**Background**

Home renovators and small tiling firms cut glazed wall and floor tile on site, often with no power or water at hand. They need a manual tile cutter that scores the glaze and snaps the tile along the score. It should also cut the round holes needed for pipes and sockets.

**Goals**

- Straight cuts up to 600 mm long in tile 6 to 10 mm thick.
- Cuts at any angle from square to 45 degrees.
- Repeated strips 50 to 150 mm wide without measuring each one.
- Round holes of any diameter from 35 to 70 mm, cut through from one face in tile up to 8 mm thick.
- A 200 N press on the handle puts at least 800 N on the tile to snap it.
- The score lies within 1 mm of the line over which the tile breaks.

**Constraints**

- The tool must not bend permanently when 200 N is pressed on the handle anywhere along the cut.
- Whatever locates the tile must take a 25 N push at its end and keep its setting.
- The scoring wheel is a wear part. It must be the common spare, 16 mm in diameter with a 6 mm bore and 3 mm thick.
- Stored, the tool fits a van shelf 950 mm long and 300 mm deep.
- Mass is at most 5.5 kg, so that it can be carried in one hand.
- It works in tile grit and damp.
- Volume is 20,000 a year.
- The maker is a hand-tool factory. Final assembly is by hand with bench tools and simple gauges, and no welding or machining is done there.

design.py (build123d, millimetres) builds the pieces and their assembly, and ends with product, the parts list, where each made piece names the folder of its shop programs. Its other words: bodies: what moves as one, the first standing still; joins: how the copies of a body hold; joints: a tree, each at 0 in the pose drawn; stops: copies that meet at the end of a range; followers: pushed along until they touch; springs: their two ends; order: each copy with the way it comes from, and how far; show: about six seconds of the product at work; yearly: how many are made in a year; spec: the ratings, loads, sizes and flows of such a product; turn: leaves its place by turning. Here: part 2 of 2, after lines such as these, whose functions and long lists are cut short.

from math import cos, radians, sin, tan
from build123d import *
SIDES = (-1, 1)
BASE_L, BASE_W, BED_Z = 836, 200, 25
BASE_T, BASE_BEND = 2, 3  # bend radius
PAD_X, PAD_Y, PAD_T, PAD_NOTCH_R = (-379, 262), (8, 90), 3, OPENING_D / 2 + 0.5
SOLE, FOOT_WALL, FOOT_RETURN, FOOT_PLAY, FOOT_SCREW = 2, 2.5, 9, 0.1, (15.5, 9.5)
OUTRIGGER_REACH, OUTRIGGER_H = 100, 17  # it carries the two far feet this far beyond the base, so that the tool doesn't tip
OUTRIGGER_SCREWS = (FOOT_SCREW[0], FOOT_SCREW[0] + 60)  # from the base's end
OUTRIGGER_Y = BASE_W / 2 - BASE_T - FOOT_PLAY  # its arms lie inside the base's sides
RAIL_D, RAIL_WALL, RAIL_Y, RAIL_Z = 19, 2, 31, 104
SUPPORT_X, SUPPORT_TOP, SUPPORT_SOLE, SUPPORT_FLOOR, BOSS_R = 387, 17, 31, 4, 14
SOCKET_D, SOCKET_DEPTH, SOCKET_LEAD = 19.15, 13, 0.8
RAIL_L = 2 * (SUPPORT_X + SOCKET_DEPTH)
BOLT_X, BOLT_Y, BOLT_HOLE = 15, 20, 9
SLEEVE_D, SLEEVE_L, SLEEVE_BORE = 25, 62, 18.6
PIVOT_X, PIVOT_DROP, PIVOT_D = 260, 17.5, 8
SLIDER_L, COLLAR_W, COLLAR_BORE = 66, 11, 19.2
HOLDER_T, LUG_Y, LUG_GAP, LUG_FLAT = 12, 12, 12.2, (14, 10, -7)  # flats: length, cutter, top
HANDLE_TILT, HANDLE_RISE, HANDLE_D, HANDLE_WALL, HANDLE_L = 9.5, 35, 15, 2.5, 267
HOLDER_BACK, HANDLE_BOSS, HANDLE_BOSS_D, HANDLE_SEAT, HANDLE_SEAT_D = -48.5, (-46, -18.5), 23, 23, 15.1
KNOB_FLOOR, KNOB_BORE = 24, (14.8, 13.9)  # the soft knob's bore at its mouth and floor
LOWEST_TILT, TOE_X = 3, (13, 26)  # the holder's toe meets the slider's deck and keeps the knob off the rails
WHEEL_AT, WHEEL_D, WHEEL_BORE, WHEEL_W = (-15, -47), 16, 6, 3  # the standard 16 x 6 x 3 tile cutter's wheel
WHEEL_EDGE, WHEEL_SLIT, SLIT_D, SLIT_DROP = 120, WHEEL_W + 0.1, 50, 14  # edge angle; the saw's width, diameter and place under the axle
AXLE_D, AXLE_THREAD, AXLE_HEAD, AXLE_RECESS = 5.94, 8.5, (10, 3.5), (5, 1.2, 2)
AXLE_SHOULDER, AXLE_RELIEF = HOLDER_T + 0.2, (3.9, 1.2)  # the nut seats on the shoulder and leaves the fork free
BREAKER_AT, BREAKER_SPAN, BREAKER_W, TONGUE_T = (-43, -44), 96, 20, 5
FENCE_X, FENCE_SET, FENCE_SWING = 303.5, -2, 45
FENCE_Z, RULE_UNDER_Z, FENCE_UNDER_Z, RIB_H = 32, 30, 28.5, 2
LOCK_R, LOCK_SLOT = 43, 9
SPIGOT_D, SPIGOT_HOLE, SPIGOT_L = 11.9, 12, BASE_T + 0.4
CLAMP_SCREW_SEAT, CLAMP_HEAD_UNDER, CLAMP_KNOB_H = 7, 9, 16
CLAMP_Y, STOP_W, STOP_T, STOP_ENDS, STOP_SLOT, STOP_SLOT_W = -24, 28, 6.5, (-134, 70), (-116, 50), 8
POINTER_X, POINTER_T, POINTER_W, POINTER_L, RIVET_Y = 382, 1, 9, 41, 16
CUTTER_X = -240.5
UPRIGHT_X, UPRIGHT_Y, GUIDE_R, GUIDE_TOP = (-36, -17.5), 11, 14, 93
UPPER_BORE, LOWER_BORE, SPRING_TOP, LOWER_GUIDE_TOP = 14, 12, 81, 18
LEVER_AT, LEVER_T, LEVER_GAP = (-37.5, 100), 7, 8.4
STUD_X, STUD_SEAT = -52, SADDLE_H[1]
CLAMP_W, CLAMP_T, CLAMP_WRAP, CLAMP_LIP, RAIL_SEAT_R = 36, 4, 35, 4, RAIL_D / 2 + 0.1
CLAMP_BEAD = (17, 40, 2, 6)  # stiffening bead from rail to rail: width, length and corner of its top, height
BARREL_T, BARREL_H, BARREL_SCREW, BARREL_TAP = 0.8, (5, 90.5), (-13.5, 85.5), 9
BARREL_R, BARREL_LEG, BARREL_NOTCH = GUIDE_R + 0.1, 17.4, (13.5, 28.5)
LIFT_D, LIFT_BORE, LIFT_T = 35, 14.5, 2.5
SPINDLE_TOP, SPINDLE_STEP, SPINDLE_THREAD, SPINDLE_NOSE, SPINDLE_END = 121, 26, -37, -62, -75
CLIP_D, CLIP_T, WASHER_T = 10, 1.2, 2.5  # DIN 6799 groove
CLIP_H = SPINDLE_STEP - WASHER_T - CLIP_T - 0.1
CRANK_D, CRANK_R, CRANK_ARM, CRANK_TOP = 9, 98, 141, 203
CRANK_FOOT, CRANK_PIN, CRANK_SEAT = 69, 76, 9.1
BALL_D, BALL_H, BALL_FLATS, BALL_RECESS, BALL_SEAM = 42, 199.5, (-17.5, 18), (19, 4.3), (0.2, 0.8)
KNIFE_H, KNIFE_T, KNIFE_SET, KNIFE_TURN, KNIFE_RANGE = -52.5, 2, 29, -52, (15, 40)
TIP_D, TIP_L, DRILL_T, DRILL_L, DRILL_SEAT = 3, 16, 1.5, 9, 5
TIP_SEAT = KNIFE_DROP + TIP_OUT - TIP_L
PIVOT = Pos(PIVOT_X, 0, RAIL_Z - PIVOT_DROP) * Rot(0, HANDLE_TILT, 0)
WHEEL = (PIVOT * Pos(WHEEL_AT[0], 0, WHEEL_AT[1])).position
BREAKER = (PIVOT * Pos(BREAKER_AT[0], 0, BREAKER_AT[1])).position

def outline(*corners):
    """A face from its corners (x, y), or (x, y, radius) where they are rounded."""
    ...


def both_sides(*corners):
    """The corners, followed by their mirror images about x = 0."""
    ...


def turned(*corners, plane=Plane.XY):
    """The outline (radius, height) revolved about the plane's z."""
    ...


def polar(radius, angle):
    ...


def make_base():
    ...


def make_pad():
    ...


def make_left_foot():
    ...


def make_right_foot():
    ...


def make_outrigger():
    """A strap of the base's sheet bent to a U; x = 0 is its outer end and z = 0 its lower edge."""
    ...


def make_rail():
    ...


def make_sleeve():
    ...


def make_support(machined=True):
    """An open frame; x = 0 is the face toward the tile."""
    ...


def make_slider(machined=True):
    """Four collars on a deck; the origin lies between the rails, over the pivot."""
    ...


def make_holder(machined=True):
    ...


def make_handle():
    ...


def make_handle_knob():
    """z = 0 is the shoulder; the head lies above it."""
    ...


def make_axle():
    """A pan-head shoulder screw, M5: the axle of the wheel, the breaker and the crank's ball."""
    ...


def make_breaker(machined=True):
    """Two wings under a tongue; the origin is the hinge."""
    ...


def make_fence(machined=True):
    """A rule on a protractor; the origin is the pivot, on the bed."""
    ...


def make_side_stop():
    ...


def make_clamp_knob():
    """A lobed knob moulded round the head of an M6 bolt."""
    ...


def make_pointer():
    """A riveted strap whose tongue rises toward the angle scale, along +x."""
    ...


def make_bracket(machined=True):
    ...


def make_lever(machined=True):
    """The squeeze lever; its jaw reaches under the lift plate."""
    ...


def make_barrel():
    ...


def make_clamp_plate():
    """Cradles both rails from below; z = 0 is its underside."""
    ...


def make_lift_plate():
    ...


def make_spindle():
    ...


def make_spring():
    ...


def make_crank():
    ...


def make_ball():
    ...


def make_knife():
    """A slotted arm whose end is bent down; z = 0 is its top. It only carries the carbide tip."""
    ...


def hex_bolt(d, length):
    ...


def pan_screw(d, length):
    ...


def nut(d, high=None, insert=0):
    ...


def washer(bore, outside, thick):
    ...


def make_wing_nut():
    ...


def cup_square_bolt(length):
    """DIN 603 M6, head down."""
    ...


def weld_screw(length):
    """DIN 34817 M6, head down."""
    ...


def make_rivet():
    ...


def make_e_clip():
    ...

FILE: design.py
def make_pin():
    """A slotted spring pin, as driven into its 3 mm hole."""
    with BuildPart() as pin:
        add(turned((0.9, 0), (1.2, 0), (1.5, 0.5), (1.5, 11.5), (1.2, 12), (0.9, 12)))
        Box(0.3, 2, 12, align=(Align.CENTER, Align.MIN, Align.MIN), mode=Mode.SUBTRACT)
    return pin.part

def make_wheel():
    """A solid carbide disc, ground to a V."""
    bore, rim, side = WHEEL_BORE / 2, WHEEL_D / 2, WHEEL_W / 2
    shoulder = rim - side / tan(radians(WHEEL_EDGE / 2))
    return turned((bore, side), (shoulder, side), (rim, 0), (shoulder, -side), (bore, -side))


def make_knife_tip():
    """A pointed carbide pin; z = 0 is its seat."""
    return turned((0, 0), (TIP_D / 2, 0), (TIP_D / 2, 2.5 - TIP_L), (0, -TIP_L))


def make_drill_tip():
    """A carbide spear point, bevelled on both edges; z = 0 is its seat."""
    with BuildPart() as tip:
        extrude(Plane.XZ * outline(*both_sides((3.5, 0), (3.5, -DRILL_SEAT - 1), (0, -DRILL_L))), DRILL_T / 2, both=True)
        extrude(Plane.YZ * outline(*both_sides((1, 0), (1, 3.5 - DRILL_L), (0, -DRILL_L))), 4, both=True, mode=Mode.INTERSECT)
    return tip.part


# ---------------------------------------------------------------- assembly

FRONT, BACK, UNDER = Rot(90, 0, 0), Rot(-90, 0, 0), Rot(180, 0, 0)  # turn a part's +z toward -y, +y, -z
FENCE = Pos(FENCE_X, 0, 0) * Rot(0, 0, FENCE_SET)
CUTTER = Pos(CUTTER_X, 0, RAIL_Z)
SPINDLE = CUTTER * Rot(0, 0, KNIFE_TURN)
CLAMP_KNOB = FENCE * Pos(0, CLAMP_Y, FENCE_Z + STOP_T)
LEVER = CUTTER * Pos(LEVER_AT[0], 0, LEVER_AT[1])
BALL = CUTTER * Pos(-CRANK_R, 0, BALL_H)
STUD = CUTTER * Pos(STUD_X, 0, 0)

if __name__ == "__main__":
    under_bed = BED_Z - BASE_T
    turns = [Rot(0, 0, 0), Rot(0, 0, 180)]
    far_end = BASE_L / 2 + OUTRIGGER_REACH
    left_feet = [Pos(-far_end, -OUTRIGGER_Y), turns[1] * Pos(-BASE_L / 2, -BASE_W / 2)]
    right_feet = [Pos(BASE_L / 2, -BASE_W / 2), turns[1] * Pos(far_end, -OUTRIGGER_Y)]
    foot_screws = [p * Pos(h * FOOT_SCREW[0], 0, FOOT_SCREW[1]) for feet in zip(left_feet, right_feet) for p, h in zip(feet, (1, -1))]
    outrigger_screws = [t * Pos(h * (d - BASE_L / 2), -BASE_W / 2, FOOT_SCREW[1]) for t, h in zip(turns, (1, -1)) for d in OUTRIGGER_SCREWS]
    bolts = [t * Pos(SUPPORT_X + BOLT_X, s * BOLT_Y, 0) for t in turns for s in SIDES]
    handle_end = HANDLE_BOSS[0] + HANDLE_SEAT - HANDLE_L
    pad, left_foot, right_foot, support, rail, sleeve = make_pad(), make_left_foot(), make_right_foot(), make_support(), make_rail(), make_sleeve()
    axle, rivet, foot_screw, barrel_screw, support_bolt = make_axle(), make_rivet(), pan_screw(4, 10), pan_screw(4, 8), hex_bolt(8, 20)
    nut4, nut8, lock_nut5 = nut(4), nut(8), nut(5, insert=1.5)
    washer4, washer8, wide_washer = washer(4.3, 9, 0.8), washer(8.4, 16, 1.6), washer(6.4, 18, 1.6)
    assembly = Compound(children=[
        Pos(0, 0, BED_Z) * make_base(),  # Base-1
        *[Pos(0, 0, BED_Z + PAD_T / 2) * Rot(a, 0, 0) * pad for a in (0, 180)],  # Pad
        Pos(-far_end, 0, SOLE) * make_outrigger(),  # Outrigger-1
        *[p * left_foot for p in left_feet],  # Left foot
        *[p * right_foot for p in right_feet],  # Right foot
        *[p * Pos(0, -FOOT_WALL) * FRONT * washer4 for p in foot_screws],  # Foot washer
        *[p * Pos(0, -FOOT_WALL - 0.8) * FRONT * foot_screw for p in foot_screws],  # Foot screw
        *[p * Pos(0, BASE_T) * BACK * nut4 for p in foot_screws],  # Foot nut
        *[p * FRONT * washer4 for p in outrigger_screws],  # Foot washer
        *[p * Pos(0, -0.8) * FRONT * foot_screw for p in outrigger_screws],  # Foot screw
        *[p * Pos(0, 2 * BASE_T + FOOT_PLAY) * BACK * nut4 for p in outrigger_screws],  # Foot nut
        *[t * Pos(SUPPORT_X, 0, BED_Z) * support for t in turns],  # Support
        *[p * Pos(0, 0, BED_Z + SUPPORT_FLOOR) * washer8 for p in bolts],  # Support washer
        *[p * Pos(0, 0, under_bed) * UNDER * washer8 for p in bolts],  # Support washer
        *[p * Pos(0, 0, BED_Z + SUPPORT_FLOOR + 1.6) * support_bolt for p in bolts],  # Support bolt
        *[p * Pos(0, 0, under_bed - 1.6) * UNDER * nut8 for p in bolts],  # Support nut
        *[Pos(-RAIL_L / 2, s * RAIL_Y, RAIL_Z) * rail for s in SIDES],  # Rail
        *[Pos(SUPPORT_X - SLEEVE_L, s * RAIL_Y, RAIL_Z) * sleeve for s in SIDES],  # Sleeve
        Pos(PIVOT_X, 0, RAIL_Z) * make_slider(),  # Slider-1
        Pos(PIVOT.position) * Pos(0, -LUG_Y) * FRONT * hex_bolt(PIVOT_D, 45),  # Pivot bolt-1
        Pos(PIVOT.position) * Pos(0, LUG_Y) * BACK * nut(PIVOT_D, insert=2.4),  # Pivot nut-1
        PIVOT * make_holder(),  # Holder-1
        PIVOT * Pos(handle_end, 0, HANDLE_RISE) * make_handle(),  # Handle-1
        PIVOT * Pos(handle_end + KNOB_FLOOR, 0, HANDLE_RISE) * Rot(0, -90, 0) * make_handle_knob(),  # Handle knob-1
        Pos(WHEEL) * FRONT * make_wheel(),  # Wheel-1
        Pos(WHEEL) * Pos(0, -HOLDER_T / 2) * FRONT * axle,  # Axle-1
        Pos(WHEEL) * Pos(0, AXLE_SHOULDER - HOLDER_T / 2) * BACK * lock_nut5,  # Lock nut-1
        Pos(BREAKER) * make_breaker(),  # Breaker foot-1
        Pos(BREAKER) * Pos(0, -HOLDER_T / 2) * FRONT * axle,  # Axle-2
        Pos(BREAKER) * Pos(0, AXLE_SHOULDER - HOLDER_T / 2) * BACK * lock_nut5,  # Lock nut-2
        FENCE * Pos(0, 0, BED_Z) * make_fence(),  # Fence-1
        FENCE * Pos(0, 0, BED_Z - SPIGOT_L) * UNDER * washer(5.3, 15, 1.2),  # Fence washer-1
        FENCE * Pos(0, 0, BED_Z - SPIGOT_L - 1.2) * UNDER * pan_screw(5, 10),  # Fence screw-1
        Pos(FENCE_X + LOCK_R, 0, under_bed) * cup_square_bolt(20),  # Lock stud-1
        Pos(FENCE_X + LOCK_R, 0, FENCE_Z) * wide_washer,  # Wide washer-1
        Pos(FENCE_X + LOCK_R, 0, FENCE_Z + 1.6) * Rot(0, 0, 105) * make_wing_nut(),  # Wing nut-1
        Pos(POINTER_X, 0, BED_Z) * Rot(0, 0, 180) * make_pointer(),  # Pointer-1
        *[Pos(POINTER_X, s * RIVET_Y, BED_Z + POINTER_T) * rivet for s in SIDES],  # Rivet
        FENCE * Pos(0, 0, FENCE_Z) * make_side_stop(),  # Side stop-1
        CLAMP_KNOB * make_clamp_knob(),  # Clamp knob-1
        CLAMP_KNOB * Pos(0, 0, CLAMP_SCREW_SEAT) * hex_bolt(6, 20),  # Clamp screw-1
        CUTTER * make_bracket(),  # Bracket-1
        STUD * Pos(0, 0, -RAIL_D / 2 - CLAMP_T) * make_clamp_plate(),  # Clamp plate-1
        STUD * Pos(0, 0, CLAMP_BEAD[3] - RAIL_D / 2 - CLAMP_T) * weld_screw(45),  # Clamp stud-1
        STUD * Pos(0, 0, STUD_SEAT) * wide_washer,  # Wide washer-2
        STUD * Pos(0, 0, STUD_SEAT + 1.6) * nut(6),  # Clamp nut-1
        CUTTER * make_barrel(),  # Barrel-1
        *[CUTTER * Pos(BARREL_SCREW[0], s * (BARREL_R + BARREL_T), BARREL_SCREW[1]) * Rot(-90 * s, 0, 0) * barrel_screw for s in SIDES],  # Barrel screw
        LEVER * make_lever(),  # Squeeze lever-1
        LEVER * Pos(0, -UPRIGHT_Y) * FRONT * pan_screw(5, 30),  # Lever screw-1
        LEVER * Pos(0, UPRIGHT_Y) * BACK * lock_nut5,  # Lock nut-3
        SPINDLE * make_spindle(),  # Spindle-1
        CUTTER * Pos(0, 0, SPINDLE_STEP) * make_spring(),  # Spring-1
        CUTTER * Pos(0, 0, CLIP_H + CLIP_T) * washer(13, 24, WASHER_T),  # Thrust washer-1
        CUTTER * Pos(0, 0, CLIP_H) * make_e_clip(),  # E-clip-1
        CUTTER * Pos(0, 0, GUIDE_TOP) * make_lift_plate(),  # Lift plate-1
        CUTTER * Pos(0, 0, GUIDE_TOP + LIFT_T) * Rot(0, 0, 50) * nut(14, 7),  # Thin top nut-1
        CUTTER * Pos(0, 0, GUIDE_TOP + LIFT_T + 7) * Rot(0, 0, 45) * nut(14),  # Top nut-1
        CUTTER * make_crank(),  # Crank-1
        SPINDLE * Pos(0, 6, CRANK_PIN) * FRONT * make_pin(),  # Crank pin-1
        BALL * make_ball(),  # Ball-1
        CUTTER * Pos(-CRANK_R, 0, CRANK_TOP + AXLE_SHOULDER - 1.6) * wide_washer,  # Wide washer-3
        CUTTER * Pos(-CRANK_R, 0, CRANK_TOP + AXLE_SHOULDER) * axle,  # Axle-3
        SPINDLE * Pos(0, 0, SPINDLE_END + DRILL_SEAT) * make_drill_tip(),  # Drill tip-1
        SPINDLE * Pos(KNIFE_SET, 0, KNIFE_H) * make_knife(),  # Knife-1
        SPINDLE * Pos(KNIFE_SET, 0, KNIFE_H - TIP_SEAT) * make_knife_tip(),  # Knife tip-1
        SPINDLE * Pos(0, 0, KNIFE_H) * nut(10),  # Knife nut-1
        SPINDLE * Pos(0, 0, KNIFE_H - KNIFE_T) * UNDER * nut(10, 5),  # Thin knife nut-1
    ])


def made(name, material, finish, **more):
    return {name: {"folder": name.lower().replace(" ", "_"), "material": material, "finish": finish, **more}}


def thread(d, pitch, z0, z1, male=True, x=0):
    return {"male": male, "d": d, "pitch": pitch, "from": [x, 0, z0], "to": [x, 0, z1]}


def copies(name, count):
    return [f"{name}-{n + 1}" for n in range(count)]


def pair(name, side):
    return copies(name, 2 * side)[-2:]


def heading(angle):
    return [*polar(1, angle), 0]


def joint(name, kind, on, at, axis, **more):
    return {"name": name, "type": kind, "on": on, "moves": name, "at": list(at.position), "axis": axis, **more}


def put(way, travel, *names):
    return {"put": list(names), "from": way, "travel": travel}

def bolt_down(side, out):
    return [*[{"put": pair(name, side), "path": [[0, 0, up], [out, 0, 0]]} for name, up in (("Support washer", 3), ("Support bolt", 21))],
            put(DOWN, 25, *pair("Support washer", side + 2)), put(DOWN, 25, *pair("Support nut", side))]


Y, TOWARD, Z, DOWN = [0, 1, 0], [0, -1, 0], [0, 0, 1], [0, 0, -1]
ALONG_HANDLE = [-cos(radians(HANDLE_TILT)), 0, sin(radians(HANDLE_TILT))]
STROKE = [BREAKER_W / 2 - BREAKER.X - SUPPORT_X, SUPPORT_X - SLEEVE_L - PIVOT_X - SLIDER_L / 2]
STOP_TRAVEL = [CLAMP_Y - STOP_SLOT[1] - 0.7, CLAMP_Y - STOP_SLOT[0] + 0.7]
HANDLE_SWING, SQUEEZE, CLAMP_DROP = [LOWEST_TILT - HANDLE_TILT, 26], 36.3, 7
UNCLAMPED = {"clamp nut": 360 * CLAMP_DROP, "clamp plate.slide": -CLAMP_DROP, "clamp plate.turn": 90, "spindle.turn": -KNIFE_TURN}
CUTTER_OFF = UNCLAMPED | {"hole cutter": 240}
DIE_CAST, BLACK, BLUE, RED = "aluminium A380", "black plastic", "#1c2fc0 paint", "#ee1c1c"
product = {
    "name": "Manual tile cutter, 600 mm, with hole cutter",
    "yearly": 20000,
    "pieces": {
        **made("Base", "structural steel S355", BLUE), **made("Outrigger", "structural steel S355", BLUE), **made("Pad", "foam", "black rubber"),
        **made("Left foot", "PVC", BLACK), **made("Right foot", "PVC", BLACK),
        **made("Support", DIE_CAST, "aluminium"), **made("Rail", "structural steel S355", "chrome"), **made("Sleeve", "TPE", RED + " plastic"),
        **made("Slider", DIE_CAST, "aluminium"), **made("Holder", DIE_CAST, "aluminium"), **made("Breaker foot", DIE_CAST, "aluminium"),
        **made("Handle", "structural steel S355", "zinc steel"), **made("Handle knob", "TPE", RED + " plastic"),
        **made("Axle", "bolt steel 23MnB4", "zinc steel", threads=[thread(5, 0.8, -AXLE_SHOULDER - AXLE_RELIEF[1], -AXLE_SHOULDER - AXLE_THREAD)]),
        **made("Fence", DIE_CAST, "aluminium"), **made("Side stop", DIE_CAST, "aluminium"),
        **made("Pointer", "steel DC01", "zinc steel"), **made("Clamp knob", "bakelite", BLACK),

        **made("Bracket", DIE_CAST, RED + " paint"), **made("Squeeze lever", DIE_CAST, RED + " paint"),
        **made("Barrel", "steel DC01", "black paint"), **made("Clamp plate", "structural steel S355", "zinc steel"),
        **made("Lift plate", "mild steel S235", "zinc steel"),
        **made("Spindle", "free-cutting steel 11SMnPb30", "zinc steel", threads=[thread(10, 1.5, SPINDLE_NOSE, SPINDLE_THREAD - 3), thread(14, 2, SPINDLE_TOP, GUIDE_TOP + 1)]),
        **made("Spring", "spring steel", "blackened steel"), **made("Crank", "structural steel S355", "zinc steel", threads=[thread(5, 0.8, CRANK_TOP, CRANK_TOP - 11, False, -CRANK_R)]),
        **made("Ball", "bakelite", BLACK), **made("Knife", "structural steel S355", "zinc steel"),
        **{name: {"bought": size} for name, size in {
            "Foot screw": "ISO7045 M4x10", "Foot washer": "ISO7089 M4", "Foot nut": "ISO4032 M4",
            "Support bolt": "ISO4017 M8x20", "Support washer": "ISO7089 M8", "Support nut": "ISO4032 M8",
            "Pivot nut": "ISO7040 M8", "Lock nut": "ISO7040 M5",
            "Fence screw": "ISO7045 M5x10", "Lever screw": "ISO7045 M5x30", "Barrel screw": "ISO7045 M4x8",
            "Wing nut": "DIN315 M6", "Rivet": "RIVET 3x3", "Clamp screw": "ISO4017 M6x20",
            "Clamp nut": "ISO4032 M6", "Thrust washer": "ISO7089 M12", "E-clip": "DIN6799 10",
            "Thin top nut": "ISO4035 M14", "Top nut": "ISO4032 M14",
            "Knife nut": "ISO4032 M10", "Thin knife nut": "ISO4035 M10"}.items()},
        "Pivot bolt": {"bought": "hexagon bolt with plain shank ISO 4014, M8 x 45", "material": "steel", "finish": "zinc steel", "threads": [thread(PIVOT_D, 1.25, -45, -23)]},
        "Lock stud": {"bought": "cup square bolt DIN 603, M6 x 20", "material": "steel", "finish": "zinc steel", "threads": [thread(6, 1, 5, 20)]},
        "Clamp stud": {"bought": "weld screw DIN 34817, M6 x 45", "material": "steel", "finish": "zinc steel", "threads": [thread(6, 1, 2, 45)]},
        "Wheel": {"bought": "tungsten carbide tile cutter wheel 16 x 6 x 3", "material": "tungsten carbide", "finish": "dark grey steel", "grams": 7},
        "Wide washer": {"bought": "large washer DIN 9021, 6.4 x 18 x 1.6", "material": "steel", "finish": "zinc steel"},
        "Fence washer": {"bought": "large washer DIN 9021, 5.3 x 15 x 1.2", "material": "steel", "finish": "zinc steel"},
        "Crank pin": {"bought": "slotted spring pin ISO 8752, 3 x 12", "material": "spring steel", "finish": "blackened steel"},
        "Knife tip": {"bought": "tungsten carbide scribing tip 3 x 16", "material": "tungsten carbide", "finish": "dark grey steel", "grams": 1.5},
        "Drill tip": {"bought": "tungsten carbide spear tip 7 x 9 x 1.5", "material": "tungsten carbide", "finish": "dark grey steel", "grams": 1},
    },
    "bodies": {
        "frame": ["Base-1"],
        "carriage": ["Slider-1", "Pivot bolt-1", "Pivot nut-1"],
        "handle": ["Holder-1", "Handle-1", "Handle knob-1", "Axle-1", "Lock nut-1", "Axle-2", "Lock nut-2"],
        "wheel": ["Wheel-1"], "breaker": ["Breaker foot-1"],
        "fence": ["Fence-1", "Fence washer-1", "Fence screw-1"], "wing nut": ["Wing nut-1"],
        "side stop": ["Side stop-1"], "clamp knob": ["Clamp knob-1", "Clamp screw-1"],
        "hole cutter": ["Bracket-1", "Barrel-1", *copies("Barrel screw", 2), "Lever screw-1", "Lock nut-3", "Wide washer-2", "Spring-1"],
        "clamp plate": ["Clamp plate-1", "Clamp stud-1"], "clamp nut": ["Clamp nut-1"], "lever": ["Squeeze lever-1"],
        # The lift plate lies loose under the nuts, and moves with the spindle only when the lever lifts it
        "spindle": ["Spindle-1", "Thrust washer-1", "E-clip-1", "Lift plate-1", "Thin top nut-1", "Top nut-1", "Crank-1", "Crank pin-1",
                    "Axle-3", "Wide washer-3", "Drill tip-1", "Thin knife nut-1"],
        "ball": ["Ball-1"], "knife": ["Knife-1", "Knife tip-1"], "knife nut": ["Knife nut-1"],
    },
    "joins": [
        *[[pad, "Base-1", "glue"] for pad in copies("Pad", 2)],
        ["Sleeve-1", "Rail-1", "press"], ["Sleeve-2", "Rail-2", "press"],
        ["Handle knob-1", "Handle-1", "press"],
        ["Handle-1", "Holder-1", "glue"],  # retaining compound; the socket carries the bending
        ["Axle-3", "Crank-1", "glue"], ["Fence screw-1", "Fence-1", "glue"],  # thread locker
        ["Clamp stud-1", "Clamp plate-1", "weld"],  # projection welded bare, then plated as one; the head carries the pull
        ["Clamp knob-1", "Clamp screw-1", "overmould"], ["Crank pin-1", "Spindle-1", "press"],
        ["Drill tip-1", "Spindle-1", "solder"], ["Knife tip-1", "Knife-1", "solder"],  # silver brazed by torch
    ],
    "joints": [
        joint("wing nut", "screw", "frame", Pos(FENCE_X + LOCK_R, 0, FENCE_Z), Z, pitch=1, range=[0, 9.5 * 360], comes_out=True),
        joint("fence", "hinge", "frame", FENCE * Pos(0, 0, BED_Z), Z, range=[-FENCE_SWING - FENCE_SET, FENCE_SWING - FENCE_SET],
              after={"wing nut": 360, "handle": 25}, holds_by=["Wide washer-1", "Fence-1"]),
        joint("clamp knob", "screw", "fence", CLAMP_KNOB, Z, pitch=1, range=[0, 7 * 360], comes_out=True),
        joint("side stop", "slide", "fence", CLAMP_KNOB, heading(90 + FENCE_SET), range=STOP_TRAVEL,
              after={"clamp knob": 360, "handle": 25}, holds_by=["Clamp knob-1", "Side stop-1"]),
        # The hole cutter comes off for long cuts: slacken its nut, turn the plate along the rails, and lift it out.
        joint("hole cutter", "slide", "frame", CUTTER, Z, range=[0, CUTTER_OFF["hole cutter"]], lifts_off=True, after=UNCLAMPED),
        joint("clamp plate", "turn-slide", "hole cutter", STUD, Z, range={"slide": [-CLAMP_DROP, 0], "turn": [0, 90]},
              after={"clamp nut": 360 * CLAMP_DROP, "clamp plate.slide": -CLAMP_DROP}, holds_by=["Clamp nut-1", "Wide washer-2"]),
        joint("clamp nut", "screw", "clamp plate", STUD * Pos(0, 0, STUD_SEAT), Z, pitch=1, range=[0, 22 * 360], comes_out=True),
        joint("carriage", "slide", "frame", Pos(PIVOT_X, -RAIL_Y, RAIL_Z), [1, 0, 0], range=STROKE, after=CUTTER_OFF),
        # The handle keeps no setting: at 0 it rests on the hanging foot. The range is with the foot trailing (wheel 3 to 19 mm over the ridge);
        # with the foot hanging it rises on to 39 degrees, where the holder meets the slider
        joint("handle", "hinge", "carriage", PIVOT, Y, range=HANDLE_SWING, after={"breaker": 90}, holds_by=["Breaker foot-1", "Pad-1"]),
        joint("wheel", "hinge", "handle", Pos(WHEEL), Y),
        joint("breaker", "hinge", "handle", Pos(BREAKER), Y, range=[-35, 125.5], after={"handle": 12}, holds_by="hand"),
        joint("lever", "hinge", "hole cutter", LEVER, [0, -1, 0], range=[0, SQUEEZE], holds_by="hand"),
        joint("spindle", "turn-slide", "hole cutter", CUTTER * Pos(0, 0, GUIDE_TOP - 5), Z, range={"slide": [0, 17]}),
        joint("ball", "hinge", "spindle", BALL, Z),
        joint("knife nut", "screw", "spindle", CUTTER * Pos(0, 0, KNIFE_H), Z, pitch=1.5, range=[0, 3 * 360]),  # to the end of its thread
        joint("knife", "slide", "spindle", CUTTER * Pos(0, 0, KNIFE_H), heading(KNIFE_TURN), range=[r - KNIFE_SET for r in KNIFE_RANGE],
              after={"knife nut": 360}, holds_by=["Knife nut-1", "Knife-1"]),
    ],
    "stops": [
        {"joint": "carriage", "at": STROKE[0], "between": ["Breaker foot-1", "Support-2"]},
        {"joint": "carriage", "at": STROKE[1], "between": ["Slider-1", "Sleeve-1"]},
        {"joint": "handle", "at": HANDLE_SWING[0], "between": ["Holder-1", "Slider-1"]},
        {"joint": "handle", "at": HANDLE_SWING[1], "between": ["Breaker foot-1", "Rail-1"]},
        {"joint": "lever", "at": SQUEEZE, "between": ["Squeeze lever-1", "Bracket-1"]},
        *[{"joint": "fence", "at": s * FENCE_SWING - FENCE_SET, "between": ["Fence-1", "Lock stud-1"]} for s in SIDES],
        *[{"joint": "side stop", "at": end, "between": ["Side stop-1", "Clamp screw-1"]} for end in STOP_TRAVEL],
        *[{"joint": "knife", "at": r - KNIFE_SET, "between": ["Knife-1", "Spindle-1"]} for r in KNIFE_RANGE],
    ],
    "followers": [{"joint": "spindle.slide", "between": ["Lift plate-1", "Squeeze lever-1"], "toward": -1}],
    "springs": [{"copy": "Spring-1", "from": ["spindle", [CUTTER_X, 0, RAIL_Z + SPINDLE_STEP]], "to": ["hole cutter", [CUTTER_X, 0, RAIL_Z + SPRING_TOP]]}],
    "spec": {
        "size": [940, 240, 325], "grams": 6800,
        "work": [{"drive": "lever", "by": "hand", "out": "spindle.slide", "travel": 15}],
        "loads": [{"joint": "handle", "newtons": 200}, {"joint": "lever", "newtons": 100}, {"joint": "spindle.turn", "newton_metres": 3}],
    },
    "order": [
        {"put": ["Base-1"]}, put(Z, 10, "Pointer-1", *copies("Pad", 2)), put(Z, 10, *copies("Rivet", 2)),
        put(DOWN, 25, "Outrigger-1"),
        *[step for way, n in ((TOWARD, 1), (Y, 2)) for step in (
            put(way, 10, *pair("Foot washer", n + 2)), put(way, 15, *pair("Foot screw", n + 2)), put([-v for v in way], 10, *pair("Foot nut", n + 2)),
            put(way, 15, f"Left foot-{n}", f"Right foot-{n}"), put(way, 10, *pair("Foot washer", n)), put(way, 15, *pair("Foot screw", n)),
            put([-v for v in way], 10, *pair("Foot nut", n)))],
        put(Z, 25, "Fence-1"), put(DOWN, 25, "Fence washer-1"), put(DOWN, 35, "Fence screw-1"), put(DOWN, 45, "Lock stud-1"),
        put(Z, 15, "Wide washer-1", "Side stop-1"), put(Z, 15, "Wing nut-1"),
        {"group": "knob", "steps": [{"put": ["Clamp screw-1"]}, put(Z, 30, "Clamp knob-1")]}, put(Z, 20, "@knob"),
        {"group": "rails", "steps": [
            {"put": ["Holder-1"]}, put(ALONG_HANDLE, 30, "Handle-1"), put(ALONG_HANDLE, 55, "Handle knob-1"), put(DOWN, 20, "Wheel-1", "Breaker foot-1"),
            put(TOWARD, 25, "Axle-1", "Axle-2"), put(Y, 12, "Lock nut-1", "Lock nut-2"),
            put([1, 0, 0], 70, "Slider-1"), put(TOWARD, 40, "Pivot bolt-1"), put(Y, 15, "Pivot nut-1"),
            put([-1, 0, 0], 200, *copies("Rail", 2)), put([1, 0, 0], 85, *copies("Sleeve", 2))]},
        put(Z, 20, "Support-2"), *bolt_down(2, -40),
        {"put": ["@rails"], "path": [[SOCKET_DEPTH + 1, 0, 0], [0, 0, 80]]}, put([1, 0, 0], 35, "Support-1"), *bolt_down(1, 40),
        {"group": "hole cutter", "steps": [
            {"put": ["Bracket-1"]}, put(Z, 30, "Squeeze lever-1"), put(TOWARD, 35, "Lever screw-1"), put(Y, 12, "Lock nut-3"),
            put([1, 0, 0], 30, "Thrust washer-1"), put([1, 0, 0], 30, "Spring-1"), put([1, 0, 0], 30, "Lift plate-1"),
            {"group": "spindle", "steps": [
                {"put": ["Spindle-1"]}, put(DOWN, 10, "Drill tip-1"), put(Z, 30, "Thin top nut-1"), put(Z, 25, "Top nut-1"),
                put(Z, 60, "Crank-1"), put(heading(KNIFE_TURN + 90), 15, "Crank pin-1"),
                put(Z, 30, "Ball-1"), put(Z, 10, "Wide washer-3"), put(Z, 25, "Axle-3")]},
            put(Z, 185, "@spindle"), put([1, 0, 0], 25, "E-clip-1"), put([1, 0, 0], 40, "Barrel-1"), put(TOWARD, 12, "Barrel screw-1"), put(Y, 12, "Barrel screw-2")]},
        put(Z, 110, "@hole cutter"),
        {"group": "clamp", "steps": [{"put": ["Clamp plate-1"]}, put(DOWN, 55, "Clamp stud-1")]},
        {"put": ["@clamp"], "path": [[0, 0, -50], [0, -150, 0]]},
        {"put": ["Wide washer-2"], "path": [[0, 0, 24], [0, -40, 0]]}, {"put": ["Clamp nut-1"], "path": [[0, 0, 22.1], [0, -40, 0]]},
        {"group": "knife", "steps": [{"put": ["Knife-1"]}, put(DOWN, 15, "Knife tip-1")]},
        put(DOWN, 40, "Knife nut-1"), put(DOWN, 35, "@knife"), put(DOWN, 30, "Thin knife nut-1"),
    ],
    "show": [
        {"move": {"handle": 20, "breaker": 60}, "seconds": 0.5}, {"move": {"carriage": -150}, "seconds": 0.7},
        {"move": {"handle": 3}, "seconds": 0.3}, {"move": {"carriage": 25, "wheel": 1400}, "seconds": 1.1},
        {"move": {"handle": 25, "breaker": -25, "carriage": 0}, "seconds": 0.5}, {"move": {"handle": 0, "breaker": 0}, "seconds": 0.5},
        {"move": {"lever": SQUEEZE - 1}, "seconds": 0.5}, {"move": {"lever": 0}, "seconds": 0.5},
        {"move": {"spindle.turn": -720}, "seconds": 2, "steady": True},
    ],
}
